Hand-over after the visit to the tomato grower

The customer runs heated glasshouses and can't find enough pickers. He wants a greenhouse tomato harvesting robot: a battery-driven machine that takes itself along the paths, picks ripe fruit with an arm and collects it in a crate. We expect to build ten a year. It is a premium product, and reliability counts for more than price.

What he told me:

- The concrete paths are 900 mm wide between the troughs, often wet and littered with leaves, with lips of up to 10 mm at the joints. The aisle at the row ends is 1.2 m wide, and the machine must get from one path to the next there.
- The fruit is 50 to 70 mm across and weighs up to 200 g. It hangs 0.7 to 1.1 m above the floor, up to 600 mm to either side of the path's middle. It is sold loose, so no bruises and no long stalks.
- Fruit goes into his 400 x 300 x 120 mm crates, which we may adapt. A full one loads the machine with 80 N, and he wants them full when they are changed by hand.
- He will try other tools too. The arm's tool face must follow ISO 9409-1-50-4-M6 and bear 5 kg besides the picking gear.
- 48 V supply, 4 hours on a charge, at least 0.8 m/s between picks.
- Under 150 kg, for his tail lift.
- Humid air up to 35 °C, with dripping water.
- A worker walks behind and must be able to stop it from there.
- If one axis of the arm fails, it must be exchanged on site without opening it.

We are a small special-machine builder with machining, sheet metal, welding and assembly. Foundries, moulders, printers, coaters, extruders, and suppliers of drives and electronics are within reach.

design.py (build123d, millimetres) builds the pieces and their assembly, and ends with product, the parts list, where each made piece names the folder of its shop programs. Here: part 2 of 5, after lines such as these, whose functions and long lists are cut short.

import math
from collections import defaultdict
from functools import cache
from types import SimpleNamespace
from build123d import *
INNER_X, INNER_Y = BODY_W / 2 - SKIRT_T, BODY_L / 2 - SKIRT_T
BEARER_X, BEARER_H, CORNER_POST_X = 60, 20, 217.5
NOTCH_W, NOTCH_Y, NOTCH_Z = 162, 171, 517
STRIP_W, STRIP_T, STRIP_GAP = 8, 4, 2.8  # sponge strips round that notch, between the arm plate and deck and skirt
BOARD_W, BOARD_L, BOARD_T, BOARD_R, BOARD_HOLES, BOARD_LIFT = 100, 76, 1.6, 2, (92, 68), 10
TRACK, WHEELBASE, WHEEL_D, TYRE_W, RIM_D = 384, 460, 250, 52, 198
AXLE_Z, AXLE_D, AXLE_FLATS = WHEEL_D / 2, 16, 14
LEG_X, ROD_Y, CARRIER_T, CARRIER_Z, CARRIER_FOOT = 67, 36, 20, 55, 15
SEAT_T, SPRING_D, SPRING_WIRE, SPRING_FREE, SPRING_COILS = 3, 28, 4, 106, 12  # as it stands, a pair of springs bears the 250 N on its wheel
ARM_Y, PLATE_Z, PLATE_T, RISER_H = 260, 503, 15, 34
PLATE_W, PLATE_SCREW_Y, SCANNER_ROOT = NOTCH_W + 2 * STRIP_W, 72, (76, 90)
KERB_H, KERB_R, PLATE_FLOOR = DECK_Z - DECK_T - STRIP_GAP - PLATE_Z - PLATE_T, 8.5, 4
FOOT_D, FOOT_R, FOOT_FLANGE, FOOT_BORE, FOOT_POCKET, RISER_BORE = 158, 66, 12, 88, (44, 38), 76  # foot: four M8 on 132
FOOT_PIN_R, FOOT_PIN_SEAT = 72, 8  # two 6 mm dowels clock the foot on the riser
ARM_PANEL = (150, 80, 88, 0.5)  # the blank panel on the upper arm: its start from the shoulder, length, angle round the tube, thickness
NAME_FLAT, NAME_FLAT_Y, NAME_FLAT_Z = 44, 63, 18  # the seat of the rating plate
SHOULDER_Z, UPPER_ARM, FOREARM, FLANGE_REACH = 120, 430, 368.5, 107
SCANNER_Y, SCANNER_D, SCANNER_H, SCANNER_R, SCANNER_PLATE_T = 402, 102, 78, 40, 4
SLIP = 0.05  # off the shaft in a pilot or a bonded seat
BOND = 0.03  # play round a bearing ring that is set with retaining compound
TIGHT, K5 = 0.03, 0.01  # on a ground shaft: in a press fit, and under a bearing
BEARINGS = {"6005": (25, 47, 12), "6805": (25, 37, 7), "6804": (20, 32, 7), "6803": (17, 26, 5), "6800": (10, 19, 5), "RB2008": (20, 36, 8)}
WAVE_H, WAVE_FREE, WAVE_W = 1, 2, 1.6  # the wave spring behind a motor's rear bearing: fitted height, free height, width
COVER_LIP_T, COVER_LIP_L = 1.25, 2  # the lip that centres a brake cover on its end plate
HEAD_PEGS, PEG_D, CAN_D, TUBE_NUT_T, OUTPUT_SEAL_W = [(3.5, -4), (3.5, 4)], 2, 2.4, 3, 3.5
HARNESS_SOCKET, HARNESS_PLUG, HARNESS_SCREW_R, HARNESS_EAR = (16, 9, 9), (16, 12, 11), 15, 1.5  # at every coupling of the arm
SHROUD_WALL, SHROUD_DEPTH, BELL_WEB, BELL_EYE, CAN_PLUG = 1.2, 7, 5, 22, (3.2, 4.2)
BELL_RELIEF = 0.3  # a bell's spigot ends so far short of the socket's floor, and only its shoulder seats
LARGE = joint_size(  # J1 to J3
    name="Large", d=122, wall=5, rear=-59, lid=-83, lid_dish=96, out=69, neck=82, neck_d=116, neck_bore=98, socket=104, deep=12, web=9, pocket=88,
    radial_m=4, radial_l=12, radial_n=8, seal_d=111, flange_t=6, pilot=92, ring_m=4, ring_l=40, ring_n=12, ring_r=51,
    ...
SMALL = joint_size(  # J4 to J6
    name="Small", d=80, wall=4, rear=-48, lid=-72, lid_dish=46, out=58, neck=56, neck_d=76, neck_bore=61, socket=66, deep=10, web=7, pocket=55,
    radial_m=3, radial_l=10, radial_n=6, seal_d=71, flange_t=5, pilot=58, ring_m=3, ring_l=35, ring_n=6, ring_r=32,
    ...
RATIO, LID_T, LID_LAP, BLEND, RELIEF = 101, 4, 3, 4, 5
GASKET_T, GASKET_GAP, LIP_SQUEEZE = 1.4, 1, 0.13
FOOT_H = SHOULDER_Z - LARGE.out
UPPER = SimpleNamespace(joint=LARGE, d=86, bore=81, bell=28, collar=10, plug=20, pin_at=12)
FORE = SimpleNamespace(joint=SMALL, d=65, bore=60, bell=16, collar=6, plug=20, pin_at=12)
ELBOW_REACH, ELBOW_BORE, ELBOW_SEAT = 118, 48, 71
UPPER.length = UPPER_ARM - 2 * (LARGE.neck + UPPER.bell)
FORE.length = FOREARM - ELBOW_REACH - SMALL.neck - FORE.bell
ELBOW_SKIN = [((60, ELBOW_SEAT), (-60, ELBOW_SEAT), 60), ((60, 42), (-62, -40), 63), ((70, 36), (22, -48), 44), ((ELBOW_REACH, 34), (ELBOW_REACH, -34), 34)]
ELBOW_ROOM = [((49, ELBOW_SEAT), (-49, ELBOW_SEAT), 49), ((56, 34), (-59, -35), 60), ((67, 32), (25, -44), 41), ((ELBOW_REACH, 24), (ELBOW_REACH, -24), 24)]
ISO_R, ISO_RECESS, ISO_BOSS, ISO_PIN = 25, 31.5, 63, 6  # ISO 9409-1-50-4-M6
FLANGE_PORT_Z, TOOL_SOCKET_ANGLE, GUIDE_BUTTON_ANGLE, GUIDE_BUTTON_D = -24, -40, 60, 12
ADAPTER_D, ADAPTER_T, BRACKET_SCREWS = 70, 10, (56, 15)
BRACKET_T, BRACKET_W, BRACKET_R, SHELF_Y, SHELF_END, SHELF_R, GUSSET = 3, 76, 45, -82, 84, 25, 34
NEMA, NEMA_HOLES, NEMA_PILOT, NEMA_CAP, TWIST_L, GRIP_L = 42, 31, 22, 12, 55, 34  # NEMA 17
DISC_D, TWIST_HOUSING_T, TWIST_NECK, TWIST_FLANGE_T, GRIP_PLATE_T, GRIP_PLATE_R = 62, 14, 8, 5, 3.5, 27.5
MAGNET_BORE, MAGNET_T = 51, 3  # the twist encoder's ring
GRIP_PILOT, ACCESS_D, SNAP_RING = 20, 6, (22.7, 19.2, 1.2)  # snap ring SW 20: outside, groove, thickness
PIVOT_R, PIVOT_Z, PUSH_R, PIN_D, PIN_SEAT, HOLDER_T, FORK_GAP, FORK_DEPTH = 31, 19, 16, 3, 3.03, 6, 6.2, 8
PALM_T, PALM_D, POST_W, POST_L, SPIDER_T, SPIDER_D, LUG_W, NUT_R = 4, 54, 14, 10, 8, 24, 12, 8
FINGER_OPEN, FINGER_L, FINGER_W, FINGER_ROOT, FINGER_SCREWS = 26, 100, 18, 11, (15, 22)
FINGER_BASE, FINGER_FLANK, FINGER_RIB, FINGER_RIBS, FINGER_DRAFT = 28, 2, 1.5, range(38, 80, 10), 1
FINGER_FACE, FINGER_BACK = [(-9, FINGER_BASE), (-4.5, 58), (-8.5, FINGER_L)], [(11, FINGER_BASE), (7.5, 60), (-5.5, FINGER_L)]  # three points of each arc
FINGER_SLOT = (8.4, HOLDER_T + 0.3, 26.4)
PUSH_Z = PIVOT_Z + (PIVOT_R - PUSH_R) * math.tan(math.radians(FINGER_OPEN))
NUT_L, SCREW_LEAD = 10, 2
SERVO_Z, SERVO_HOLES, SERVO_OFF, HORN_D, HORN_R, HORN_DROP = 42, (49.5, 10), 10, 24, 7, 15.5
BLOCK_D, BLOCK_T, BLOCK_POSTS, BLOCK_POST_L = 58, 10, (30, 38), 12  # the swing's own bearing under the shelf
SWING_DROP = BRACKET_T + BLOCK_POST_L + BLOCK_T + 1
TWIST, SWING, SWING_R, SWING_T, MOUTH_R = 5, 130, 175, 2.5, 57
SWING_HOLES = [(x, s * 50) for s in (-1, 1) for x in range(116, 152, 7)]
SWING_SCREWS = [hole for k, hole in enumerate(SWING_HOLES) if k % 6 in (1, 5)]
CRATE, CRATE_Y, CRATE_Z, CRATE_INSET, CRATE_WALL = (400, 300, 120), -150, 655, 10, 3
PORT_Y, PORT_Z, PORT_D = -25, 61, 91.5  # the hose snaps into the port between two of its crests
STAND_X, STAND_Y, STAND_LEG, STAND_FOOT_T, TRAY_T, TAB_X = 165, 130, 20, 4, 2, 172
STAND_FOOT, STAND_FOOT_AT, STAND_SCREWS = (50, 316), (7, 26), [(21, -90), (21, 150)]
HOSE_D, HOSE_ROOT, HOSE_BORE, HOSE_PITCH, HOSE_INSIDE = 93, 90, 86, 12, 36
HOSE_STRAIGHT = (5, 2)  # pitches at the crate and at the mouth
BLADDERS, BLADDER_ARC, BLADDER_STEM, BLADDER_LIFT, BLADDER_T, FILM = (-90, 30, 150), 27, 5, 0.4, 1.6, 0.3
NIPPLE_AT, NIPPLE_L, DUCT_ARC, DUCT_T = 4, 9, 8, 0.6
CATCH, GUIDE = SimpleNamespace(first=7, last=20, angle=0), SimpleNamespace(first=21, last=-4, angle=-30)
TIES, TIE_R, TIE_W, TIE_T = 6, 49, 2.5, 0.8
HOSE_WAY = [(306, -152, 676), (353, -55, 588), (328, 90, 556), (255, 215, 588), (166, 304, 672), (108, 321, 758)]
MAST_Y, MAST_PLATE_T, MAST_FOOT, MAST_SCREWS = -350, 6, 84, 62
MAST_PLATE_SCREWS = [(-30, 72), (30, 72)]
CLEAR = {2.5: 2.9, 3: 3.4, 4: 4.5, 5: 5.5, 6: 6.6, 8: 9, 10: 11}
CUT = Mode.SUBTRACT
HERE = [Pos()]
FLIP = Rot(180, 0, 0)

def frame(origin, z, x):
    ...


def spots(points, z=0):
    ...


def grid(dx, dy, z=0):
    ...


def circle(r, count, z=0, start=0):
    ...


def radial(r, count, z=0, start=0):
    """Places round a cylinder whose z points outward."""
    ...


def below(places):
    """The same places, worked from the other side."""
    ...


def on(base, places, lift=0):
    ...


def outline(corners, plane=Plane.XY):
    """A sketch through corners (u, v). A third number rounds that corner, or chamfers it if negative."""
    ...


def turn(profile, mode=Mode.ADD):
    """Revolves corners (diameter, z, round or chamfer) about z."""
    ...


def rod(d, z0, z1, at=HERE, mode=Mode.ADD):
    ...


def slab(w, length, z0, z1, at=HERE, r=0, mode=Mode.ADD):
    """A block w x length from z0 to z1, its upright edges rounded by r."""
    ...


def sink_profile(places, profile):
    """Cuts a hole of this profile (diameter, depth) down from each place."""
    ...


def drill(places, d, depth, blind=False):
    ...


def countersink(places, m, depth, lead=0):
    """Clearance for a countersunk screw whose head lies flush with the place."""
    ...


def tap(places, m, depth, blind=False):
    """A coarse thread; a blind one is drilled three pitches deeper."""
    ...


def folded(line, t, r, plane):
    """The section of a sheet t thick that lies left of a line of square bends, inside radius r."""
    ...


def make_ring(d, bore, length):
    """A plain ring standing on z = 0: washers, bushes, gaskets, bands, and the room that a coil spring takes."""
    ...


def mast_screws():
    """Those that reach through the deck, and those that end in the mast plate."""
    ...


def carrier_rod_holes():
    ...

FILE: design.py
@cache
def make_carrier():
    """Drawn flat about the axle, y up. The axle's flats take the motor's torque."""
    foot, web, wide = CARRIER_Z - AXLE_Z, ROD_Y - SPRING_D / 2 - 3, ROD_Y + 13
    half = [(wide, foot, 3), (wide, foot + CARRIER_FOOT, 1), (web, foot + CARRIER_FOOT, 3), (web, 20, 15)]
    with BuildPart() as carrier:
        extrude(outline(half + [(-x, y, r) for x, y, r in half[::-1]]), CARRIER_T / 2, both=True)
        with BuildSketch():
            Circle(AXLE_D / 2 + 0.15)
            Rectangle(AXLE_FLATS + 0.3, 2 * AXLE_D, mode=Mode.INTERSECT)
        extrude(amount=CARRIER_T, both=True, mode=CUT)
        drill(carrier_rod_holes(), 10.1, CARRIER_FOOT)
    return carrier.part


@cache
def make_hub_motor(part):
    """z runs inboard along the axle."""
    half, shoulder = TYRE_W / 2, LEG_X - CARRIER_T / 2
    with BuildPart() as motor:
        if part == "tyre":
            turn([(RIM_D, -half), (WHEEL_D, -half, 6), (WHEEL_D, half, 6), (RIM_D, half)])
        elif part == "shell":
            turn([(0, -47), (62, -47, 3), (66, -38), (150, -35), (176, -30), (RIM_D + 6, -30, 1.5), (RIM_D + 6, -half), (RIM_D, -half), (RIM_D, half), (RIM_D + 6, half), (RIM_D + 6, 30, 1.5),
                  (176, 30), (170, 36), (100, 40), (70, 42), (66, 50, 2), (24.2, 50), (24.2, 22), (170, 22), (170, -22), (0, -22)])
            rod(7, -32.5, 32.5, circle(94, 8))
        else:
            turn([(0, -21), (169, -21), (169, 21), (24, 21), (24, shoulder), (AXLE_D, shoulder), (AXLE_D, shoulder + 38, -1), (0, shoulder + 38)])
            slab(20, 4, shoulder, shoulder + 38, spots([(0, s * (AXLE_FLATS / 2 + 2)) for s in (-1, 1)]), mode=CUT)
    return motor.part


# ================================================================ arm joints
def neck_of(j):
    """The mouth of a housing's neck; z points into it."""
    return frame((j.neck, 0, 0), (-1, 0, 0), (0, 0, 1))


def socket_screws(j):
    """Round a socket whose mouth is at z = 0, a little under the band's seat."""
    return radial(j.neck_d / 2 - 0.3, j.radial_n, j.deep / 2, 180 / j.radial_n)


def cut_socket(j, mouth):
    sink_profile([mouth * FLIP], [(j.socket + 1, 0), (j.socket, 0.5), (j.socket, j.deep)])
    countersink(on(mouth, socket_screws(j)), j.radial_m, (j.neck_d - j.socket) / 2 + 0.5, lead=2.5)


def tap_spigot(j, root):
    tap(on(Pos(0, 0, root), radial(j.socket / 2, j.radial_n, j.deep / 2, 180 / j.radial_n)), j.radial_m, (j.socket - j.pocket) / 2 + 0.5)


def lead_holes(j, z):
    """In the end plate, one for each phase of the motor."""
    return [Rot(0, 0, angle) * Pos(0, j.lead_r, z) for angle in (16, 0, -16)]


def read_head_place(j):
    return Pos(j.track_r, 0, j.cover_z + 6)


def barrel_and_neck(j, front, rear, neck):
    """The outside of a housing as cast, between these ends."""
    with BuildPart() as outside:
        rod(j.d, -j.d, j.d, [Rot(0, 0, 180)])
        rod(j.neck_d, 0, neck, [frame((0, 0, 0), (1, 0, 0), (0, 0, 1))])
        fillet([e for e in outside.edges() if e.geom_type == GeomType.BSPLINE], BLEND)
        slab(4 * j.d, 4 * j.d, rear, front, mode=Mode.INTERSECT)
    return outside.part


@cache
def make_housing(size):
    j = SIZES[size]
    with BuildPart() as housing:
        add(barrel_and_neck(j, j.front, j.rear, j.neck))
        rod(j.d - j.wall, j.rear - LID_LAP, j.rear)
        turn([(0, j.front), (j.seal_d + 1, j.front), (j.seal_d, j.front - 0.5), (j.seal_d, j.seat_z), (j.pilot, j.seat_z), (j.pilot, j.flange_z), (j.cavity + 1, j.flange_z),
              (j.cavity + 1, j.flange_z - RELIEF), (j.cavity, j.flange_z - RELIEF), (j.cavity, j.rear - LID_LAP), (0, j.rear - LID_LAP)], CUT)
        rod(j.neck_bore, 0, j.neck, [neck_of(j)], CUT)
        cut_socket(j, neck_of(j))
        drill(circle(j.ring_r, j.ring_n, j.seat_z), CLEAR[j.ring_m], j.flange_t)
    return housing.part


def harness_screws(z=0):
    return circle(HARNESS_SCREW_R, 2, z)


@cache
def make_hub(size):
    """Its nose holds the seal that runs on the motor shaft, and keeps the gear's grease out of the gap round the centre tube."""
    j = SIZES[size]
    pilot, boss, (land, seat, _) = j.spline_d - SLIP, j.race_d - 1, j.hub_seal
    with BuildPart() as hub:
        turn([(j.tail_journal, j.hub_z, -0.3), (land + 2, j.hub_z), (land + 2, j.hub_z - 2), (seat, j.hub_z - 2), (seat, j.hub_seal_z, -0.5), (seat + 5, j.hub_seal_z, -0.3), (seat + 5, j.hub_z - 2),
              (pilot, j.hub_z - 2, -0.3), (pilot, j.hub_z), (boss, j.hub_z), (boss + 2 * (j.seal_z - j.hub_z), j.seal_z), (j.socket - SLIP, j.seal_z, -0.3),
              (j.socket - SLIP, j.hub_top, -0.5), (j.pocket, j.hub_top, -0.5), (j.pocket, j.web_z), (j.tail_journal, j.web_z, -0.5)])
        drill(circle(j.hub_r, j.hub_n, j.web_z), CLEAR[j.hub_m], j.web)
        tap(harness_screws(j.web_z), 3, 5.5, blind=True)
        tap_spigot(j, j.out)
    return hub.part


@cache
def make_centre_tube(size):
    """Bonded into the hub. Its rear end slips through tail bearing and encoder ring, and has a fine thread for the nut that clamps them."""
    j = SIZES[size]
    seat, end, root, journal = j.cover_z + j.tail_w, j.cover_z - TUBE_NUT_T - 5, j.hub_z, j.tail_journal - BOND
    with BuildPart() as tube:
        turn([(j.tube_bore, end), (journal, end, -0.3), (journal, seat), (j.tube_d, seat), (j.tube_d, root), (journal, root), (journal, j.web_z, -0.3), (j.tube_bore, j.web_z)])
    return tube.part


@cache
def make_casing(size):
    """Its nose holds the motor's front bearing, and before it the seal between gear and motor."""
    j = SIZES[size]
    lip, flange, pilot, (_, seat, width) = j.bearing_d - 3.5, j.seat_z - j.ring_l, j.spline_d - 2 - SLIP, j.casing_seal
    nose, tip, shoulder = j.bearing_d + 7, j.casing_seal_z + width, j.front_bearing_z + j.bearing_w
    with BuildPart() as casing:
        turn([(j.stator_d, j.plate_z, -0.3), (j.casing_d, j.plate_z, -0.3), (j.casing_d, flange), (j.reducer_d, flange, -0.3), (j.reducer_d, j.base_z, -0.3), (pilot, j.base_z),
              (pilot, j.base_z + 1.5, -0.3), (nose, j.base_z + 1.5), (nose, tip, -0.5), (seat, tip, -0.5), (seat, j.casing_seal_z), (j.journal + 2, j.casing_seal_z), (j.journal + 2, shoulder + 1),
              (lip, shoulder + 1), (lip, shoulder), (j.seat_d, shoulder), (j.seat_d, j.front_bearing_z, -0.3), (j.stator_d - 4, j.front_bearing_z), (j.stator_d - 4, j.stator_z), (j.stator_d, j.stator_z)])
        tap(circle(j.ring_r, j.ring_n, j.base_z), j.ring_m, j.base_z - flange)
        tap(below(circle(j.tie_r, 3, j.plate_z, 60)), j.tie_m, 10, blind=True)
    return casing.part


@cache
def make_motor_shaft(size):
    """The wave generator is pressed on at the front, between the lands of two seals; the brake disc's hub and the encoder ring are bonded on at the rear."""
    j = SIZES[size]
    nose, tail, journal = j.end_d + TIGHT, j.end_d - SLIP, j.journal + K5
    cam, collar, rear, front = j.cam_z - j.cam_l, j.stator_z - 3, j.rear_bearing_z + j.bearing_w, j.front_bearing_z + j.bearing_w + 0.5
    inner, outer, tip = j.casing_seal[0] - SLIP, j.hub_seal[0] - SLIP, j.hub_z - 1
    with BuildPart() as shaft:
        turn([(j.shaft_bore, j.ring_z), (tail, j.ring_z, -0.3), (tail, j.brake_z - 2), (journal, j.brake_z - 2), (journal, rear), (j.shaft_d, rear, -0.3), (j.shaft_d, collar),
              (j.shaft_d + 3, collar), (j.shaft_d + 3, collar + 3), (j.shaft_d, collar + 3), (j.shaft_d, j.front_bearing_z), (journal, j.front_bearing_z), (journal, front), (inner, front + 1),
              (inner, cam - 0.5), (inner - 0.3, cam), (nose, cam), (nose, j.cam_z - 0.5), (outer, j.cam_z + 0.5), (outer, tip - 1), (outer - 0.8, tip), (j.shaft_bore, tip)])
    return shaft.part


@cache
def make_end_plate(size):
    """The rear bearing's outer ring slides in it, against a wave spring."""
    j = SIZES[size]
    lip, spigot, top = j.bearing_d - 3.5, j.stator_d - SLIP, j.plate_z + 1.5
    pilot, shoulder = j.cover_pilot - SLIP, j.brake_z + COVER_LIP_L + 0.3
    with BuildPart() as plate:
        turn([(lip, j.brake_z), (pilot, j.brake_z, -0.3), (pilot, shoulder), (j.plate_d, shoulder, -0.3), (j.plate_d, j.plate_z, -0.3), (spigot, j.plate_z), (spigot, top, -0.3),
              (j.seat_d, top, -0.3), (j.seat_d, j.rear_bearing_z - WAVE_H), (lip, j.rear_bearing_z - WAVE_H)])
        drill(circle(j.tie_r, 3, j.plate_z, 60), CLEAR[j.tie_m], j.plate_z - j.brake_z)
        drill(lead_holes(j, top), j.sleeve, top - j.brake_z)
        tap(below(circle(j.brake_r, 3, j.brake_z)), j.brake_m, top - j.brake_z)
    return plate.part


@cache
def make_brake_cover(size):
    """Its lip sits on the end plate's pilot, and so keeps the tail bearing and the read head on the joint's axis."""
    j = SIZES[size]
    room, roof, rim = j.stator_d - 2, j.cover_z + 6, j.brake_z + COVER_LIP_L
    with BuildPart() as cover:
        turn([(j.tail_seat, j.cover_z, -0.3), (j.plate_d, j.cover_z, -0.3), (j.plate_d, rim, -0.3), (j.cover_pilot, rim, -0.3), (j.cover_pilot, j.brake_z), (room, j.brake_z),
              (room, roof), (j.tail_seat, roof)])
        drill(circle(j.tie_r, 3, j.brake_z, 60), CLEAR[j.tie_m], j.brake_z - j.cover_z)
        drill([Pos(0, j.way_r, roof)], j.way_d, 6)  # all leads pass here with their plugs on
        drill(on(read_head_place(j), spots(HEAD_PEGS)), PEG_D, 6)
        tap(below(circle(j.tie_r, 3, j.cover_z)), 3, 8, blind=True)
    return cover.part


def lid_screws(j):
    """On the lid's outer face, or in its dish where that is wide enough."""
    return below(circle(j.tie_r, 3, j.lid + (j.lid_dish > 2 * j.tie_r)))


@cache
def make_lid(size, button=False):
    j = SIZES[size]
    bore, hole = j.d - j.wall + 0.2, 16 * button
    with BuildPart() as lid:
        turn([(hole, j.lid + 1), (j.lid_dish - 2, j.lid + 1), (j.lid_dish, j.lid), (j.d, j.lid, 5), (j.d, j.rear - GASKET_GAP), (bore, j.rear - GASKET_GAP, -0.3), (bore, j.lid + LID_T, 1.5), (hole, j.lid + LID_T)])
        countersink(lid_screws(j), 3, LID_T)
    return lid.part


def standoff_length(j):
    return j.board_z - BOARD_T - j.lid - LID_T


# ---------------------------------------------------------------- bought for the joints
@cache
def make_reducer(size, part):
    """A hat-type strain wave unit: the held flexspline with the outer race, the rigid ring with the inner race, and the wave generator."""
    j = SIZES[size]
    cup = j.spline_d - 2
    with BuildPart() as reducer:
        if part == "ring":
            turn([(cup, j.base_z), (j.reducer_d, j.base_z), (j.reducer_d, j.flange_z, -0.3), (j.pilot - SLIP, j.flange_z), (j.pilot - SLIP, j.flange_z + 2, -0.3), (j.race_d, j.flange_z + 2),
                  (j.race_d, j.base_z + 2), (cup + 1.6, j.base_z + 2), (cup + 1.6, j.cam_z), (cup, j.cam_z)])
            drill(circle(j.ring_r, j.ring_n, j.flange_z), CLEAR[j.ring_m], j.reducer_l)
        elif part == "output":
            turn([(j.spline_d, j.base_z + 4), (j.race_d - 0.2, j.base_z + 4), (j.race_d - 0.2, j.hub_z), (j.spline_d, j.hub_z)])
            drill(circle(j.hub_r, j.hub_n, j.hub_z), j.hub_m, 12)
        else:
            turn([(j.end_d, j.cam_z - j.cam_l), (cup - 0.2, j.cam_z - j.cam_l), (cup - 0.2, j.cam_z), (j.end_d, j.cam_z)])
    return reducer.part


@cache
def make_stator(size):
    """A laminated stack with twelve teeth, and the windings that stand out at the rear end."""
    j = SIZES[size]
    with BuildPart() as stator:
        turn([(j.rotor_d + 1, j.stator_z), (j.stator_d - SLIP, j.stator_z), (j.stator_d - SLIP, j.stator_z - j.stator_l + 4), (j.stator_d - 8, j.stator_z - j.stator_l + 4),
              (j.stator_d - 8, j.stator_z - j.stator_l, 1.5), (j.rotor_d + 1, j.stator_z - j.stator_l, 1.5)])
        slab(6, 1.5, j.stator_z - j.stator_l, j.stator_z, circle(j.rotor_d / 2, 12), mode=CUT)
    return stator.part


@cache
def make_rotor(size):
    j = SIZES[size]
    return make_ring(j.rotor_d, j.shaft_d + SLIP, j.stator_l - 6)


@cache
def make_brake(size, disc):
    j = SIZES[size]
    room, z = 2 * j.brake_r - j.brake_m - 2, j.brake_z
    with BuildPart() as brake:
        if disc:
            turn([(j.end_d, z - 2), (room - 1, z - 2), (room - 1, z - 4), (j.end_d + 4, z - 4), (j.end_d + 4, z - 9), (j.end_d, z - 9)])
        else:
            turn([(j.end_d + 5, z), (j.brake_d, z), (j.brake_d, z - j.brake_l), (j.end_d + 5, z - j.brake_l), (j.end_d + 5, z - 4.1), (room, z - 4.1), (room, z - 1.9), (j.end_d + 5, z - 1.9)])
            drill(circle(j.brake_r, 3, z), CLEAR[j.brake_m], j.brake_l)
    return brake.part


@cache
def make_lip_seal(shaft, seat, width):
    """Drawn free: its rim stands over its seat, and its lip into the shaft."""
    rim, lip = seat + 0.3, shaft - LIP_SQUEEZE * (seat - shaft)
    with BuildPart() as seal:
        turn([(rim, 0, -0.3), (rim, width), (shaft + 1, width), (lip, width - 1.2), (lip, width - 1.8), (shaft + 1, 0.5), (shaft + 1, 0)])
    return seal.part


@cache
def make_wave_spring(size):
    """Three waves, drawn at their free height; z = 0 is the seat in the end plate."""
    j = SIZES[size]
    r, rise = j.bearing_d / 2 - 0.15 - WAVE_W / 2, (WAVE_FREE - j.wave_t) / 2
    with BuildPart() as spring:
        for half in (0, 180):
            loft([Rot(0, 0, a) * Pos(r, 0, WAVE_H / 2 + rise * math.cos(math.radians(3 * a))) * Face.make_rect(WAVE_W, j.wave_t, Plane.XZ) for a in range(half, half + 181, 15)], ruled=True)
    return spring.part


@cache
def make_output_ring(size):
    """Its hub, at z = 0, bears on the tail bearing's inner ring."""
    j = SIZES[size]
    with BuildPart() as ring:
        turn([(j.tail_journal, 0), (j.tail_journal + 2.5, 0), (j.tail_journal + 2.5, -1), (j.encoder_d, -1), (j.encoder_d, -4), (j.tail_journal, -4)])
    return ring.part


@cache
def make_read_head():
    """z runs through the middle of its sensor; two pegs set that over the ring's track."""
    with BuildPart() as head:
        slab(9, 12, 0, 1.2, [Pos(1, 0)])
        slab(5, 5, 1.2, 2.5)
        rod(PEG_D - SLIP, -3, 0, spots(HEAD_PEGS))
    return head.part


def drive_sockets(j):
    """On the lid's side of a drive, where a finger reaches them: harness by the centre tube and by the neck, motor, brake, encoder."""
    z = j.board_z - BOARD_T
    return ([Rot(0, 0, angle) * Pos(j.way_r - 1, 0, z) for angle in (180, -30)]
            + spots([(0, j.track_r), *((s * (j.way_d / 2 + 3.5), j.way_r) for s in (-1, 1))], z))


def core_offset(j, n):
    """Across a drive's harness socket: plus (-1) and minus (0) share one keyed plug, and the CAN pair (1) has its own. Both plugs pass the centre tube and the gap round the cartridge."""
    return j.power_plug[0] / 2 + 0.2 if n > 0 else (n + 0.5) * (j.core + 0.2) - CAN_PLUG[0] / 2 - 0.2


@cache
def make_drive(size):
    """A ring-shaped servo drive on three soldered spacers. The output encoder's read head hangs under it."""
    j = SIZES[size]
    top, hole, sockets = j.board_z - BOARD_T, 2 * j.track_r - 5, drive_sockets(j)
    with BuildPart() as drive:
        turn([(hole, j.board_z), (j.casing_d + 2, j.board_z), (j.casing_d + 2, top), (hole, top)])
        rod(5.5, j.board_z, j.cover_z, circle(j.tie_r, 3))
        drill(circle(j.tie_r, 3, j.cover_z), 3.2, j.cover_z - top)
        drill([Pos(0, j.way_r, j.board_z)], j.way_d, BOARD_T)
        slab(4.8, 5, j.board_z, j.board_z + 1.5, [Pos(j.track_r, 0)])
        slab(*j.power_plug[::-1], -4, 0, [at * Pos(0, core_offset(j, -0.5)) for at in sockets[:2]])
        slab(*CAN_PLUG[::-1], -4, 0, [at * Pos(0, core_offset(j, 1)) for at in sockets[:2]])
        slab(4 * j.phase + 1, 4.5, -4, 0, sockets[2:3])
        slab(3, 5, -4, 0, sockets[3:])
        slab(6, 5, top - 1.2, top, [Rot(0, 0, -a) * Pos(j.tie_r - 2, 0) for a in range(46, 110, 12)])  # bridge transistors
        slab(9, 9, top - 1.5, top, [Rot(0, 0, 30) * Pos(j.tie_r - 6, 0)])
    return drive.part


def shroud_outline(play, z):
    """The room in the harness socket, less this play; one cut corner keys it."""
    x, y = (size / 2 - SHROUD_WALL - play for size in HARNESS_SOCKET[:2])
    return outline([(-x, -y), (x, -y), (x, y, -2), (-x, y)], Plane.XY.offset(z))


@cache
def make_harness_socket():
    """Its cores enter from behind, between its two ears. The plug latches in a window on each side."""
    w, length, h = HARNESS_SOCKET
    with BuildPart() as socket:
        slab(w, length, 0, h)
        slab(2 * HARNESS_SCREW_R + 7, length, 0, HARNESS_EAR)
        extrude(shroud_outline(0, h), SHROUD_DEPTH, dir=(0, 0, -1), mode=CUT)
        slab(4, length, h - SHROUD_DEPTH, h - 4, mode=CUT)
        drill(harness_screws(HARNESS_EAR), CLEAR[3], HARNESS_EAR)
    return socket.part


@cache
def make_harness_plug():
    """z = 0 lies on the socket's rim; its cores leave along y, one above the other."""
    w, length, h = HARNESS_PLUG
    flank = HARNESS_SOCKET[1] / 2 - SHROUD_WALL - 0.1
    with BuildPart() as plug:
        slab(w, length, 0, h)
        extrude(shroud_outline(0.1, 0), SHROUD_DEPTH - 0.3, dir=(0, 0, -1))
        extrude(outline([(-flank, -6.5), (flank, -6.5), (flank + 0.5, -4), (-flank - 0.5, -4)], Plane.YZ), 1.5, both=True)
    return plug.part


@cache
def make_pause_button():
    with BuildPart() as button:
        turn([(0, -8), (16, -8), (16, 0), (44, 0), (44, 3, 2), (0, 4)])
    return button.part


SIZES = {j.name: j for j in (LARGE, SMALL)}


# ================================================================ arm links
def plate_screws():
    return grid(2 * BEARER_X, 2 * PLATE_SCREW_Y)


@cache
def make_arm_plate():
    """A closed tray: its kerb reaches under the deck on three sides, so that what drips into the notch runs off over the front skirt."""
    rear, front = NOTCH_Y - ARM_Y, INNER_Y - STRIP_GAP - ARM_Y
    with BuildPart() as plate:
        slab(PLATE_W, front - rear + STRIP_W, -PLATE_T, KERB_H, [Pos(0, (front + rear - STRIP_W) / 2)])
        slab(NOTCH_W, -4 * rear, 0, KERB_H, [Pos(0, -rear)], r=KERB_R, mode=CUT)
        sink_profile(HERE, [(FOOT_BORE + 1, 0), (FOOT_BORE, 0.5), (FOOT_BORE, PLATE_T - PLATE_FLOOR)])
        countersink(plate_screws()[::2], 8, PLATE_T)
        drill(plate_screws()[1::2], CLEAR[8], PLATE_T)
        tap(circle(FOOT_R, 4, 0, 45), 8, PLATE_T)
    return plate.part


@cache
def make_seat_strip(legs):
    """Laid round three sides of the notch, whose closed end is at y = 0; drawn free."""
    with BuildPart() as strip:
        slab(PLATE_W, legs + STRIP_W, 0, STRIP_T, [Pos(0, (legs - STRIP_W) / 2)])
        slab(NOTCH_W, 2 * legs, 0, STRIP_T, [Pos(0, legs)], mode=CUT)
    return strip.part


@cache
def make_scanner_plate():
    """Drawn about the arm's axis, and cut away round the riser."""
    y, r, (side, edge) = SCANNER_Y - ARM_Y, SCANNER_D / 2 + 3, SCANNER_ROOT
    half = [(side, PLATE_SCREW_Y - 12, 3), (side, edge, 3), (r, edge, 3), (r, y + r, r - 0.01)]
    with BuildPart() as plate:
        extrude(outline(half + [(-x, v, k) for x, v, k in half[::-1]]), SCANNER_PLATE_T, dir=(0, 0, 1))
        rod(FOOT_D + 2, 0, SCANNER_PLATE_T, mode=CUT)
        drill(on(Pos(), plate_screws()[1::2], SCANNER_PLATE_T), CLEAR[8], SCANNER_PLATE_T)
        drill(on(Pos(0, y), circle(SCANNER_R, 4, SCANNER_PLATE_T, 45)), CLEAR[4], SCANNER_PLATE_T)
    return plate.part


def arm_socket_place():
    return radial(FOOT_D / 2, 1, 23, -90)[0]


@cache
def make_riser():
    spigot = FOOT_BORE - SLIP
    with BuildPart() as riser:
        turn([(RISER_BORE, -4, -1), (spigot, -4, -0.5), (spigot, 0), (FOOT_D, 0, -0.5), (FOOT_D, RISER_H, -0.5), (spigot, RISER_H), (spigot, RISER_H + 4, -0.5), (RISER_BORE, RISER_H + 4, -1)])
        drill(circle(FOOT_R, 4, RISER_H, 45), CLEAR[8], RISER_H)
        drill(circle(FOOT_PIN_R, 2, RISER_H), ISO_PIN + BOND, FOOT_PIN_SEAT, blind=True)
        sink_profile([arm_socket_place()], [(16, 0), (16, 12), (14.5, 12), (14.5, (FOOT_D - RISER_BORE) / 2 + 1)])  # M16 x 1.5 for the arm's socket
    return riser.part


@cache
def make_socket(m, length):
    """A round cable socket with its plug; the thread points to -z."""
    with BuildPart() as socket:
        turn([(0, -length), (m, -length, -0.5), (m, 0), (m + 3, 0), (m + 3, 1.2 * m, -1), (0.8 * m, 1.2 * m), (0.8 * m, 1.6 * m), (0, 1.6 * m)])
    return socket.part


def foot_mouth():
    return Pos(0, 0, FOOT_H) * FLIP


@cache
def make_foot():
    j, band = LARGE, FOOT_H - LARGE.deep
    with BuildPart() as foot:
        turn([(FOOT_BORE, 0, -0.5), (FOOT_D, 0, -0.5), (FOOT_D, FOOT_FLANGE + 2, 3), (j.d - 2, band - 7, 6), (j.d - 2, band), (j.neck_d, band), (j.neck_d, FOOT_H), (FOOT_BORE, FOOT_H)])
        cut_socket(j, foot_mouth())
        slab(*FOOT_POCKET, FOOT_FLANGE, band, circle(FOOT_R + 14.5, 4, 0, 45), r=12, mode=CUT)  # pockets for the screw heads
        slab(NAME_FLAT, 30, NAME_FLAT_Z, band, [Pos(0, NAME_FLAT_Y + 15)], r=6, mode=CUT)
        drill(circle(FOOT_R, 4, FOOT_FLANGE, 45), CLEAR[8], FOOT_FLANGE)
        drill(below(circle(FOOT_PIN_R, 2)), ISO_PIN + 0.1, band)
    return foot.part


def tube_pins(link, z):
    return radial(link.d / 2 - 0.1, 2, z, 90)


def bell_floor(link):
    """The seat of a bell's harness socket, which looks into the neck."""
    return Pos(0, 0, link.bell - 8) * FLIP


@cache
def make_bell(which):
    """The flared end of a tube; z = 0 lies against the neck, and the tube starts at the bell's length. The harness socket passes endwise through the eye in its web."""
    link = LINKS[which]
    j, plug, end, web = link.joint, link.bore - 2 * SLIP, link.bell + link.plug, bell_floor(link).position.Z
    tip = BELL_RELIEF - j.deep
    with BuildPart() as bell:
        turn([(j.pocket, tip, -0.5), (j.socket - SLIP, tip, -0.5), (j.socket - SLIP, 0), (j.neck_d + 2, 0, -0.3), (j.neck_d + 2, link.collar, link.collar / 2),
              (link.d, link.bell - 4, link.collar / 2), (link.d, link.bell), (plug, link.bell), (plug, end, -0.5), (plug - 10, end), (plug - 10, web + BELL_WEB),
              (BELL_EYE, web + BELL_WEB, -0.5), (BELL_EYE, web, -0.5), (plug - 10, web), (j.pocket, link.collar - 4)])
        tap(on(bell_floor(link), harness_screws()), 3, BELL_WEB)
        tap_spigot(j, -j.deep)
        tap(radial(plug / 2, 2, link.bell + link.pin_at, 90), 3, 5.5)
    return bell.part


@cache
def make_arm_tube(which):
    link = LINKS[which]
    bore, seat = link.bore - 1, link.plug + 1
    with BuildPart() as tube:
        turn([(link.bore, 0, -0.3), (link.d, 0), (link.d, link.length), (link.bore, link.length, -0.3), (link.bore, link.length - seat), (bore, link.length - seat), (bore, seat), (link.bore, seat)])
        countersink(tube_pins(link, link.pin_at) + tube_pins(link, link.length - link.pin_at), 3, 3, lead=0.3)
    return tube.part


LINKS = {"Upper": UPPER, "Fore": FORE}


def elbow_body(rows):
    """The elbow's skin, or the room in it: two mirrored patches whose sections are half ellipses from crook to back."""
    halves = [Face.make_bezier_surface([[(a[0], 0, a[1]), (a[0], 2 * s * r, a[1]), (b[0], 2 * s * r, b[1]), (b[0], 0, b[1])] for a, b, r in rows], [[1, 1 / 3, 1 / 3, 1]] * 4) for s in (-1, 1)]
    rims = ShapeList(e for half in halves for e in half.edges() if abs(e.center().Y) > 1).sort_by(Axis.X)
    return Solid(Shell(halves + [Face(Wire(rims[:2])), Face(Wire(rims[2:]))])).fix()


def elbow_mouth():
    return Pos(0, 0, LARGE.neck) * FLIP


def elbow_end():
    return frame((ELBOW_REACH, 0, 0), (1, 0, 0), (0, 0, 1))


@cache
def make_elbow():
    j, seat, plug = LARGE, ELBOW_SEAT, FORE.bore - 2 * SLIP
    with BuildPart() as elbow:
        add(elbow_body(ELBOW_SKIN))
        add(elbow_body(ELBOW_ROOM), mode=CUT)
        add(make_ring(j.neck_d, j.neck_bore, j.neck - seat).moved(Pos(0, 0, seat)))
        add(make_ring(plug, ELBOW_BORE, FORE.plug).moved(elbow_end()))
        cut_socket(j, elbow_mouth())
        tap(on(elbow_end(), radial(plug / 2, 2, FORE.pin_at, 90)), 3, 6.5)
    return elbow.part


def flange_socket_place():
    return radial(SMALL.neck_d / 2, 1, FLANGE_PORT_Z, TOOL_SOCKET_ANGLE)[0]


def guide_button_place():
    return radial(SMALL.neck_d / 2, 1, FLANGE_PORT_Z, GUIDE_BUTTON_ANGLE)[0]


@cache
def make_tool_flange():
    """z = 0 is the tool face."""
    j, back = SMALL, SMALL.out - FLANGE_REACH
    with BuildPart() as flange:
        turn([(j.pocket, back), (j.neck_d, back), (j.neck_d, -6, 3), (ISO_BOSS, -6), (ISO_BOSS, 0, -0.5), (ISO_RECESS, 0, -0.5), (ISO_RECESS, -6), (0, -6), (0, -16), (j.pocket, -16)])
        cut_socket(j, Pos(0, 0, back))
        tap(circle(ISO_R, 4, 0, 45), 6, 9, blind=True)
        drill([Pos(0, ISO_R)], ISO_PIN, 7, blind=True)
        drill([flange_socket_place()], 8, (j.neck_d - j.pocket) / 2 + 0.5)  # M8 for the tool socket
        drill([guide_button_place()], GUIDE_BUTTON_D, (j.neck_d - j.pocket) / 2 + 1)  # M12 x 0.75
    return flange.part


@cache
def make_guide_button():
    """A flush button in a threaded ring."""
    with BuildPart() as button:
        turn([(0, -9), (GUIDE_BUTTON_D, -9, -0.5), (GUIDE_BUTTON_D, 0), (GUIDE_BUTTON_D + 2, 0), (GUIDE_BUTTON_D + 2, 0.8, -0.5), (9.5, 0.8), (9.5, 0), (8.5, 0), (8.5, 0.6), (0, 0.6)])
    return button.part


@cache
def make_arm_panel():
    _, length, angle, t = ARM_PANEL
    with BuildPart() as panel:
        revolve(outline([(UPPER.d / 2 + r, z) for r, z in ((0, 0), (t, 0), (t, length), (0, length))], Plane.XZ.rotated((0, 0, -angle / 2))), Axis.Z, angle)
    return panel.part


@cache
def make_cable_strap(d):
    """A hook-and-loop strap round a tube, with a bight for the two tool cables."""
    with BuildPart() as strap:
        for grow, mode in ((1.5, Mode.ADD), (0, CUT)):
            with BuildSketch():
                Circle(d / 2 + grow)
                with Locations((d / 2 + 3.5, 0)):
                    SlotOverall(15 + 2 * grow, 8 + 2 * grow, rotation=90)
            extrude(amount=16, mode=mode)
    return strap.part


# ================================================================ hand
FINGERS = circle(0, 3, 0, 90)

MOTOR_SCREWS = grid(NEMA_HOLES, NEMA_HOLES)


def across(r, z, width):
    """On the flank of a finger's post or lug, pointing out of it."""
    return frame((r, -width / 2, z), (0, -1, 0), (1, 0, 0))


def servo_place():
    """On the shelf's upper face; z is the servo's output, which points down through it."""
    return frame((0, SHELF_Y, SERVO_Z), (0, -1, 0), (0, 0, 1))


def servo_screws():
    return below(on(Pos(SERVO_OFF, 0), grid(*SERVO_HOLES)))


@cache
def make_adapter():
    with BuildPart() as adapter:
        turn([(20, -4), (ISO_RECESS - SLIP, -4, -0.5), (ISO_RECESS - SLIP, 0), (ADAPTER_D, 0, -0.5), (ADAPTER_D, ADAPTER_T, -0.5), (20, ADAPTER_T)])
        countersink(circle(ISO_R, 4, ADAPTER_T, 45), 6, ADAPTER_T)
        drill([Pos(0, ISO_R, ADAPTER_T)], ISO_PIN + 0.1, ADAPTER_T)
        tap(grid(*BRACKET_SCREWS, ADAPTER_T), 4, ADAPTER_T)
    return adapter.part


@cache
def make_tool_bracket():
    x, z, t = BRACKET_W / 2, ADAPTER_T, BRACKET_T
    with BuildPart() as bracket:
        extrude(folded([(SHELF_Y - t, SHELF_END), (SHELF_Y - t, z), (0, z)], t, t, Plane.YZ), x, both=True)
        fillet(bracket.edges().filter_by(Axis.Y).group_by(Axis.Z)[-1], SHELF_R)
        rod(2 * BRACKET_R, z, z + t)
        drill(grid(*BRACKET_SCREWS, z + t), CLEAR[4], t)
        countersink(below(on(Pos(0, 0, z), MOTOR_SCREWS)), 3, t)
        slab(41, 21, 0, t, [servo_place() * Pos(SERVO_OFF, 0)], r=0.5, mode=CUT)
        rod(HORN_D + 1, 0, t, [servo_place()], CUT)
        tap(on(servo_place(), servo_screws() + below(grid(*BLOCK_POSTS))), 3, t)
    return bracket.part


@cache
def make_gusset():
    with BuildPart() as gusset:
        extrude(outline([(0, 0, -4), (GUSSET, 0), (GUSSET, 3), (3, GUSSET), (0, GUSSET)]), BRACKET_T, dir=(0, 0, 1))
    return gusset.part


@cache
def make_stepper(length):
    """z = 0 is the front face. Four M3 threads run through the front cap; longer tie screws in them hold the motor from behind."""
    with BuildPart() as motor:
        slab(NEMA, NEMA, -length, 0, r=-4)
        rod(NEMA_PILOT - SLIP, 0, 2)
        drill([Pos(0, 0, 2)], 8.2, 3)
        rod(24, -length + 8, -1, mode=CUT)
        drill(MOTOR_SCREWS, 3, NEMA_CAP)
        drill(on(Pos(0, 0, -NEMA_CAP), MOTOR_SCREWS), CLEAR[3], length - NEMA_CAP)
    return motor.part


@cache
def make_stepper_rotor(length, lead_screw):
    with BuildPart() as rotor:
        rod(23.6, -length + 8.2, -1.2)
        if lead_screw:
            rod(8, -1.2, PUSH_Z + SPIDER_T / 2)
            drill([Pos(0, 0, PUSH_Z + SPIDER_T / 2)], 3, 8)
        else:
            rod(8, -1.2, 1)
            rod(5, 1, 20)
            slab(2, 5, 6, 20, [Pos(3, 0)], mode=CUT)
    return rotor.part


@cache
def make_lead_nut():
    """z = 0 is the flange's upper face."""
    with BuildPart() as nut:
        turn([(8.1, 0), (22, 0), (22, -3.5), (10.2, -3.5), (10.2, -NUT_L), (8.1, -NUT_L)])
        drill(circle(NUT_R, 3, 0, 30), 3, 3.5)
    return nut.part


@cache
def make_twist_housing():
    """Its bearing centres it on the motor's shaft; it is open behind, where the hub's snap ring goes on."""
    d, width = BEARINGS["6804"][1] + BOND, BEARINGS["6804"][2]
    t = TWIST_HOUSING_T
    with BuildPart() as housing:
        turn([(36, 0, -0.3), (DISC_D, 0, -0.5), (DISC_D, t, -0.5), (d, t, -0.3), (d, t - width), (29, t - width), (29, t - width - 2), (36, t - width - 2)])
        drill(on(Pos(0, 0, t), MOTOR_SCREWS), CLEAR[3], t)
    return housing.part


@cache
def make_twist_encoder():
    """A ring-shaped board on the housing's face, with its read head under the hub's magnet ring."""
    with BuildPart() as board:
        turn([(34, 0), (DISC_D, 0), (DISC_D, BOARD_T), (34, BOARD_T)])
        slab(5, 8, BOARD_T, BOARD_T + 2.6, [Pos(-(MAGNET_BORE + DISC_D) / 4, 0)])
        drill(on(Pos(0, 0, BOARD_T), MOTOR_SCREWS), 3.2, BOARD_T)
    return board.part


def twist_set_screw():
    """Its key passes between the encoder's board and the magnet ring."""
    return radial(10, 1, (BOARD_T + TWIST_NECK - MAGNET_T) / 2)[0]


def grip_plate_screws(z):
    """Beside the grip motor's four flats."""
    return circle(GRIP_PLATE_R, 4, z)


@cache
def make_twist_hub():
    """z = 0 is the shoulder on the bearing, and a snap ring lies behind that. The housing's screws go in and out through the four holes in its flange."""
    bore, width = BEARINGS["6804"][0] - 0.01, BEARINGS["6804"][2]
    top, groove, pilot = TWIST_NECK + TWIST_FLANGE_T, -width - SNAP_RING[2] - 0.1, GRIP_PILOT - SLIP
    with BuildPart() as hub:
        turn([(5, -width - 3, -0.3), (bore, -width - 3, -0.5), (bore, groove), (SNAP_RING[1], groove), (SNAP_RING[1], -width), (bore, -width), (bore, 0), (23.5, 0), (23.5, TWIST_NECK - 1),
              (MAGNET_BORE - SLIP, TWIST_NECK - 1), (MAGNET_BORE - SLIP, TWIST_NECK), (DISC_D, TWIST_NECK, -0.5), (DISC_D, top, -0.5), (pilot, top), (pilot, top + 2.5, -0.5), (5, top + 2.5)])
        drill(on(Pos(0, 0, top) * Rot(0, 0, -TWIST), MOTOR_SCREWS), ACCESS_D, TWIST_FLANGE_T + 1)
        tap(grip_plate_screws(top), 3, TWIST_FLANGE_T)
        tap([twist_set_screw() * Pos(0, 0, 1.75)], 3, 11)
    return hub.part


@cache
def make_snap_ring():
    with BuildPart() as ring:
        add(make_ring(*SNAP_RING))
        slab(4, 3, 0, SNAP_RING[2], [Pos(SNAP_RING[1] / 2, 0)], mode=CUT)
    return ring.part


@cache
def make_grip_plate():
    with BuildPart() as plate:
        turn([(GRIP_PILOT, 0, -0.3), (DISC_D, 0, -0.3), (DISC_D, GRIP_PLATE_T, -0.3), (GRIP_PILOT, GRIP_PLATE_T)])
        countersink(below(MOTOR_SCREWS), 3, GRIP_PLATE_T)
        drill(grip_plate_screws(GRIP_PLATE_T), CLEAR[3], GRIP_PLATE_T)
    return plate.part


@cache
def make_palm():
    """A disc on the grip motor, with a forked post for each finger."""
    top = PIVOT_Z + POST_L / 2
    with BuildPart() as palm:
        rod(PALM_D, 0, PALM_T)
        slab(PIVOT_R + POST_L / 2, POST_W, 0, PALM_T, [at * Pos((PIVOT_R + POST_L / 2) / 2, 0) for at in FINGERS])
        fillet([e for e in palm.edges().filter_by(Axis.Z) if abs(abs(e.center() - Vector(0, 0, PALM_T / 2)) - PALM_D / 2) < 0.01 and abs(e.center().Y) > 1], 3.5)
        slab(POST_L, POST_W, PALM_T, top, [at * Pos(PIVOT_R, 0) for at in FINGERS])
        slab(2 * POST_L, FORK_GAP, PIVOT_Z - FORK_DEPTH, top, [at * Pos(PIVOT_R, 0) for at in FINGERS], mode=CUT)
        drill([Pos(0, 0, PALM_T)], NEMA_PILOT, PALM_T)
        drill(on(Pos(0, 0, PALM_T), MOTOR_SCREWS), CLEAR[3], PALM_T)
        drill([at * across(PIVOT_R, PIVOT_Z, POST_W) for at in FINGERS], PIN_SEAT, POST_W)
    return palm.part


@cache
def make_spider():
    """Rides on the lead nut; a pin across each fork pushes a finger holder."""
    reach = PUSH_R + 4
    with BuildPart() as spider:
        rod(SPIDER_D, -SPIDER_T / 2, SPIDER_T / 2)
        slab(reach, LUG_W, -SPIDER_T / 2, SPIDER_T / 2, [at * Pos(reach / 2, 0) for at in FINGERS])
        fillet([e for e in spider.edges().filter_by(Axis.Z) if abs(abs(e.center()) - SPIDER_D / 2) < 0.01], 3)
        slab(20, FORK_GAP, -SPIDER_T / 2, SPIDER_T / 2, [at * Pos(PUSH_R + 3, 0) for at in FINGERS], r=3, mode=CUT)
        drill([Pos(0, 0, SPIDER_T / 2)], 8.2, SPIDER_T)
        countersink(circle(NUT_R, 3, SPIDER_T / 2, 30), 3, SPIDER_T)
        drill([at * across(PUSH_R, 0, LUG_W) for at in FINGERS], PIN_SEAT, LUG_W)
    return spider.part


@cache
def make_finger_holder():
    """A bell crank about its pivot: x outward, y toward the fingertip."""
    arm = PIVOT_R - PUSH_R
    with BuildPart() as holder:
        extrude(outline([(4, -4, 3.9), (4, 26, 1), (-4, 26, 1), (-4, 4, 2), (-arm - 4, 4, 2), (-arm - 4, -4, 2)]), HOLDER_T / 2, both=True)
        slab(12, PIN_D + 0.2, -HOLDER_T / 2, HOLDER_T / 2, [Pos(-arm - 3.5, 0)], r=1.55, mode=CUT)
        drill([Pos(0, 0, HOLDER_T / 2)], PIN_D + 0.1, HOLDER_T)
        tap(spots([(0, y) for y in FINGER_SCREWS], HOLDER_T / 2), 3, HOLDER_T)
    return holder.part


@cache
def make_finger():
    """A fin-ray finger: two thin flanks joined by ribs. Its hollow face closes over the fruit's widest place."""
    with BuildPart() as finger:
        with BuildSketch(mode=Mode.PRIVATE) as flank:
            with BuildLine():
                Polyline(FINGER_FACE[0], (FINGER_FACE[0][0], FINGER_ROOT), (FINGER_BACK[0][0], FINGER_ROOT), FINGER_BACK[0])
                ThreePointArc(*FINGER_BACK)
                Line(FINGER_BACK[-1], FINGER_FACE[-1])
                ThreePointArc(*FINGER_FACE[::-1])
            make_face()
        with BuildSketch(mode=Mode.PRIVATE) as cells:
            add(flank.sketch)
            offset(amount=-FINGER_FLANK, kind=Kind.INTERSECTION)
            with Locations((0, FINGER_BASE + 2)):
                Rectangle(60, FINGER_RIBS[-1] - FINGER_BASE + 4, align=(Align.CENTER, Align.MIN), mode=Mode.INTERSECT)
            with Locations(*[(0, y) for y in FINGER_RIBS]):
                Rectangle(60, FINGER_RIB, mode=CUT)
        extrude(flank.sketch, FINGER_W / 2, taper=FINGER_DRAFT)
        extrude(cells.sketch, FINGER_W / 2 + 1, taper=-FINGER_DRAFT, mode=CUT)
        extrude(outline([(FINGER_RIBS[0], FINGER_W / 2), (FINGER_L + 1, 4), (FINGER_L + 1, FINGER_W)], Plane.YZ), 20, both=True, mode=CUT)  # it narrows toward the tip
        mirror(about=Plane.XY)
        add(finger_slot(), mode=CUT)
        drill(spots([(0, y) for y in FINGER_SCREWS], FINGER_W / 2), CLEAR[3], FINGER_W)
    return finger.part


def finger_slot():
    """The room for the holder, which widens toward the root."""
    w, h, end = FINGER_SLOT
    return Solid.extrude_taper(Face.make_rect(w, h, Plane.XZ.offset(-end)), (0, -end, 0), -FINGER_DRAFT / 2)


@cache
def make_servo(output):
    """z = 0 is the face of its ears; the output with its disc horn points along z."""
    with BuildPart() as servo:
        if output:
            turn([(0, 4), (5.8, 4), (5.8, 10.5), (9, 10.5), (9, HORN_DROP - 3), (HORN_D, HORN_DROP - 3), (HORN_D, HORN_DROP), (0, HORN_DROP)])
            drill(circle(HORN_R, 4, HORN_DROP, 45), 3, 3)
        else:
            slab(40, 20, -30, 10, [Pos(SERVO_OFF, 0)], r=1.5)
            slab(55, 19, -2.5, 0, [Pos(SERVO_OFF, 0)], r=1)
            drill([Pos(0, 0, 10)], 6, 6.2)
            drill(on(Pos(), servo_screws(), 2.5), CLEAR[3], 2.5)
    return servo.part


@cache
def make_swing_block():
    """Hangs on four posts under the shelf; its crossed roller bearing takes the hose's weight and pull off the servo."""
    _, d, width = BEARINGS["RB2008"]
    seat = HORN_DROP + width - BRACKET_T - BLOCK_POST_L
    with BuildPart() as block:
        turn([(d + BOND, 0, -0.3), (BLOCK_D, 0, -0.5), (BLOCK_D, BLOCK_T, -0.5), (d - 5, BLOCK_T), (d - 5, seat), (d + BOND, seat)])
        countersink(grid(*BLOCK_POSTS, BLOCK_T), 3, BLOCK_T)
    return block.part


@cache
def make_swing_hub():
    """z = 0 lies on the servo's horn; the swing arm's screws clamp the bearing's inner ring between the two."""
    bore, _, width = BEARINGS["RB2008"]
    length = SWING_DROP - HORN_DROP
    with BuildPart() as hub:
        turn([(6, 0), (bore - BOND, 0, -0.3), (bore - BOND, width), (bore + 5, width), (bore + 5, length, -0.3), (6, length)])
        drill(circle(HORN_R, 4, length, 45), CLEAR[3], length)
    return hub.part


@cache
def make_swing_arm():
    half = [(-42, 36, 35), (157, 60, 4), (157, 41, 3), (72, 36, 35)]
    with BuildPart() as arm:
        extrude(outline([(x, -y, r) for x, y, r in half] + half[::-1]), SWING_T, dir=(0, 0, 1))
        drill(circle(HORN_R, 4, SWING_T, 45), CLEAR[3], SWING_T)
        drill(spots(SWING_HOLES, SWING_T), CLEAR[3], SWING_T)
    return arm.part


def tie_places():
    """Round the mouth; z = 0 is the hose's end face."""
    return circle(0, TIES, 0, 30)


@cache
def make_mouth_ring():
    end = SWING_R + MOUTH_R
    with BuildPart() as ring:
        extrude(outline([(108, -54, 3), (SWING_R - 20, -MOUTH_R, 40), (end, -MOUTH_R, MOUTH_R - 0.01), (end, MOUTH_R, MOUTH_R - 0.01), (SWING_R - 20, MOUTH_R, 40), (108, 54, 3)]), SWING_T, dir=(0, 0, 1))
        drill([Pos(SWING_R, 0, SWING_T)], HOSE_BORE, SWING_T)
        drill([Pos(SWING_R, 0) * at * Pos(TIE_R, 0, SWING_T) for at in tie_places()], CLEAR[3], SWING_T)
        drill(spots(SWING_SCREWS, SWING_T), CLEAR[3], SWING_T)
    return ring.part


# ================================================================ hose and crate
@cache
def make_hose_tie():
    """Runs over the mouth ring, down the bore, and back through the hose's wall behind its first crest."""
    near, far, top, low = HOSE_BORE / 2 - 0.05, TIE_R - TIE_T / 2, -SWING_T, HOSE_PITCH - TIE_T / 2
    with BuildPart() as tie:
        for grow, mode in ((TIE_T, Mode.ADD), (0, CUT)):
            corners = [(near - grow, top - grow), (far + grow, top - grow), (far + grow, low + grow), (near - grow, low + grow)]
            extrude(outline([(*corner, grow) for corner in corners], Plane.XZ), TIE_W / 2, both=True, mode=mode)
        slab(3.5, 4.5, 4, 8, [Pos(far + 1.75, 0)])
    return tie.part


def port_place():
    """On the inner face of the crate's right wall, pointing out through it."""
    return frame((CRATE[0] / 2 - CRATE_INSET - CRATE_WALL, PORT_Y, PORT_Z), (1, 0, 0), (0, 1, 0))


def hose_ends():
    """In the crate, and under the mouth ring; z points along the hose."""
    return Pos(0, CRATE_Y, CRATE_Z) * port_place() * Pos(0, 0, CRATE_WALL - HOSE_INSIDE), swing_frame() * Pos(SWING_R, 0, 2 * SWING_T)


@cache
def hose_stations():
    """Planes across the hose, one at each root and crest, from the crate to the hand."""
    half = HOSE_PITCH / 2
    first, last = [Plane(at * Pos(0, 0, pitches * HOSE_PITCH)) for at, pitches in zip(hose_ends(), HOSE_STRAIGHT)]
    way = Edge.make_spline([first.origin, *[Vector(p) for p in HOSE_WAY], last.origin], [first.z_dir, -last.z_dir], scale=False)
    count, planes = 2 * round(way.length / HOSE_PITCH), [first.offset(k * half) for k in range(-2 * HOSE_STRAIGHT[0], 0)]
    for k in range(count + 1):
        z, x = way.tangent_at(k / count), planes[-1].x_dir
        planes.append(Plane(way.position_at(k / count), x_dir=x - z * x.dot(z), z_dir=z))
    return planes + [planes[-1].offset((k + 1) * half) for k in range(2 * HOSE_STRAIGHT[1])]


def bore_stations():
    return hose_stations()[:-1:4] + hose_stations()[-1:]


def arcs(corners):
    """A closed section through corners (radius, angle): an arc about the origin where two have one radius, else a line."""
    at = lambda r, angle: (r * math.cos(math.radians(angle)), r * math.sin(math.radians(angle)))
    return Wire([Edge.make_three_point_arc(at(r, a), at(r, a + ((b - a + 180) % 360 - 180) / 2), at(r, b)) if r == s else Edge.make_line(at(r, a), at(s, b))
                 for (r, a), (s, b) in zip(corners, corners[1:] + corners[:1])])


def bladder_outline(angle):
    """From one side of its seam round the flat tube to the other."""
    back = HOSE_BORE / 2 - BLADDER_LIFT
    side = [(HOSE_BORE / 2, BLADDER_STEM), (back, BLADDER_STEM), (back, BLADDER_ARC), (back - BLADDER_T, BLADDER_ARC)]
    return [(r, angle - a) for r, a in side] + [(r, angle + a) for r, a in side[::-1]]


def air_room(inner, outer, angle, half, first, last):
    """A flat room between two radii, from one station along the bore to another."""
    section = arcs([(outer, angle - half), (outer, angle + half), (inner, angle + half), (inner, angle - half)])
    return Solid.make_loft([section.moved(plane.location) for plane in bore_stations()[first:last + 1]], ruled=True)


def bladder_end(stage):
    return point(bore_stations()[stage.last - 1].location * radial(HOSE_BORE / 2 - BLADDER_LIFT - BLADDER_T / 2, 1, 0, BLADDERS[0])[0])


def nipple_place(stage):
    return bore_stations()[NIPPLE_AT].location * radial(HOSE_ROOT / 2, 1, 0, stage.angle)[0]


def air_ways(stage):
    """From a stage's nipple along a duct in the wall to a channel, which runs on round the bore to its three chambers."""
    bore, back, inlet = HOSE_BORE / 2, HOSE_BORE / 2 - BLADDER_LIFT, bore_stations()[stage.first + 1].location
    channel = Solid.revolve(Pos(bore + 0.8, 0) * Face.make_rect(0.8, 2.4, Plane.XZ), 360 + BLADDERS[0] - stage.angle + 2 * BLADDER_STEM, Axis.Z)
    return [Solid.make_cylinder(0.9, NIPPLE_L).moved(nipple_place(stage) * Pos(0, 0, -1.4)),
            air_room(bore + FILM, bore + FILM + DUCT_T, stage.angle, DUCT_ARC, NIPPLE_AT - 1, stage.first + 1),
            channel.moved(inlet * Rot(0, 0, stage.angle - BLADDER_STEM)),
            *(Solid.make_cylinder(1, 2).moved(inlet * radial(bore - 1.1, 1, 0, angle)[0]) for angle in BLADDERS),
            *(air_room(back - BLADDER_T + FILM, back - FILM, angle, BLADDER_ARC - 0.5, stage.first, stage.last) for angle in BLADDERS)]


@cache
def make_hose():  # the bladders are bonded in; they are drawn empty, and as one piece with the hose
    """A corrugated hose. Along its bore lie three lay-flat film tubes, each held by a narrow seam. A cross weld parts them into a guide and a catch; below that the bore is plain."""
    planes, bore, start = [plane.location for plane in bore_stations()], HOSE_BORE / 2, CATCH.first - 1
    plain = arcs([(bore, angle + s * BLADDER_STEM) for angle in BLADDERS for s in (-1, 1)])
    lined = arcs([corner for angle in BLADDERS for corner in bladder_outline(angle)])
    outside = [Wire.make_circle((HOSE_D if k % 2 else HOSE_ROOT) / 2, plane) for k, plane in enumerate(hose_stations())]
    inside = [[section.moved(at) for at in some] for section, some in ((plain, planes[:start + 1]), (lined, planes[start:-2]), (plain, planes[-3:]))]
    walls = [face for rings in (outside, *inside) for face in Solid.make_loft(rings, ruled=True).faces() if face.geom_type != GeomType.PLANE]
    ends = [Face(outside[k], [inside[k][k]]) for k in (0, -1)] + [Face(arcs(bladder_outline(angle))).moved(planes[k]) for angle in BLADDERS for k in (start, -3)]
    with BuildPart() as hose:
        add(Solid(Shell(walls + ends)).fix(), clean=False)
        add([make_ring(4, 2, NIPPLE_L).moved(nipple_place(stage) * Pos(0, 0, -0.4)) for stage in (CATCH, GUIDE)], clean=False)
        add([*air_ways(CATCH), *air_ways(GUIDE),
             *(Solid.make_box(6, TIE_W, TIE_T).moved(hose_ends()[1] * at * Pos(bore - 1, -TIE_W / 2, HOSE_PITCH - TIE_T / 2)) for at in tie_places())], clean=False, mode=CUT)
    return hose.part


@cache
def make_crate():
    w, length, h = CRATE
    x, y = w - 2 * CRATE_INSET, length - 2 * CRATE_INSET
    with BuildPart() as crate:
        slab(x, y, 0, h, r=6)
        for z in (0, h - 18, h - 3):  # foot, belt and rim
            slab(w, length, z, z + 3, r=12)
        slab(2.5, length - 1, 0, h, spots([(s * u, 0) for s in (-1, 1) for u in (115, 165)]))
        slab(w - 1, 2.5, 0, h, spots([(0, s * v) for s in (-1, 1) for v in (90, 120)]))
        slab(70, length - 1, 72, 74.5, spots([(s * 150, 0) for s in (-1, 1)]))
        for s in (-1, 1):  # a stepped rib over the foot
            extrude(outline([(s * u, z) for u, z in ((104, 2), (94, 14), (72, 14), (72, 11.5), (93, 11.5), (101, 2))], Plane.XZ), length / 2 - 0.5, both=True)
        slab(x - 2 * CRATE_WALL, y - 2 * CRATE_WALL, CRATE_WALL, h, r=4, mode=CUT)
        drill(spots([(s * (w - CRATE_INSET) / 2, v) for s in (-1, 1) for v in (-105, -35, 35, 105)], h), 4, 3)  # for a lid's pins
        rod(HOSE_D + 4, CRATE_WALL, 20, [port_place()], CUT)
        drill([port_place() * FLIP], PORT_D, CRATE_WALL)
    return crate.part


@cache
def make_tomato():
    with BuildPart() as tomato:
        turn([(0, 0), (52, 0, 21), (52, 45, 20), (8, 45), (0, 43)])
    return tomato.part


@cache
def make_tray():
    """A sheet frame under the crate, with two tabs turned up at each side; z = 0 is its upper face."""
    x, y, t = CRATE[0] / 2 + TRAY_T, CRATE[1] / 2 + TRAY_T, TRAY_T
    with BuildPart() as tray:
        slab(2 * x - 10, 2 * y - 10, -t, 0, r=6)
        slab(2 * STAND_X - 50, 2 * STAND_Y - 40, -t, 0, r=15, mode=CUT)
        for s in (-1, 1):
            extrude(folded([(-y - t, 18), (-y - t, -t), (y + t, -t), (y + t, 18)], t, t, Plane.YZ.offset(s * TAB_X)), 11, both=True)
            extrude(folded([(-x - t, 18), (-x - t, -t), (x + t, -t), (x + t, 18)], t, t, Plane.XZ.offset(s * (STAND_Y - 5))), 11, both=True)
    return tray.part


@cache
def make_stand_foot():
    """Drawn for the right side, about the line of its legs; turned over for the left."""
    with BuildPart() as foot:
        slab(*STAND_FOOT, 0, STAND_FOOT_T, [Pos(*STAND_FOOT_AT)], r=3)
        drill(spots(STAND_SCREWS, STAND_FOOT_T), CLEAR[4], STAND_FOOT_T)
    return foot.part


# ================================================================ mast
@cache
def make_mast_plate():
    front = MAST_PLATE_SCREWS[0][1] + 10
    with BuildPart() as plate:
        slab(MAST_FOOT + 4, front + MAST_FOOT / 2 + 2, -MAST_PLATE_T, 0, [Pos(0, (front - MAST_FOOT / 2 - 2) / 2)], r=6)
        drill(mast_screws()[0] + spots(MAST_PLATE_SCREWS), CLEAR[6], MAST_PLATE_T)
        tap(mast_screws()[1], 6, MAST_PLATE_T)
    return plate.part


def pinch(places, m, grip, thread):
    """A pinch screw's hole: the slit's middle lies `grip` under its head, and the thread begins beyond."""
    drill(places, CLEAR[m], grip)
    tap(on(Pos(), places, -grip), m, thread, blind=True)
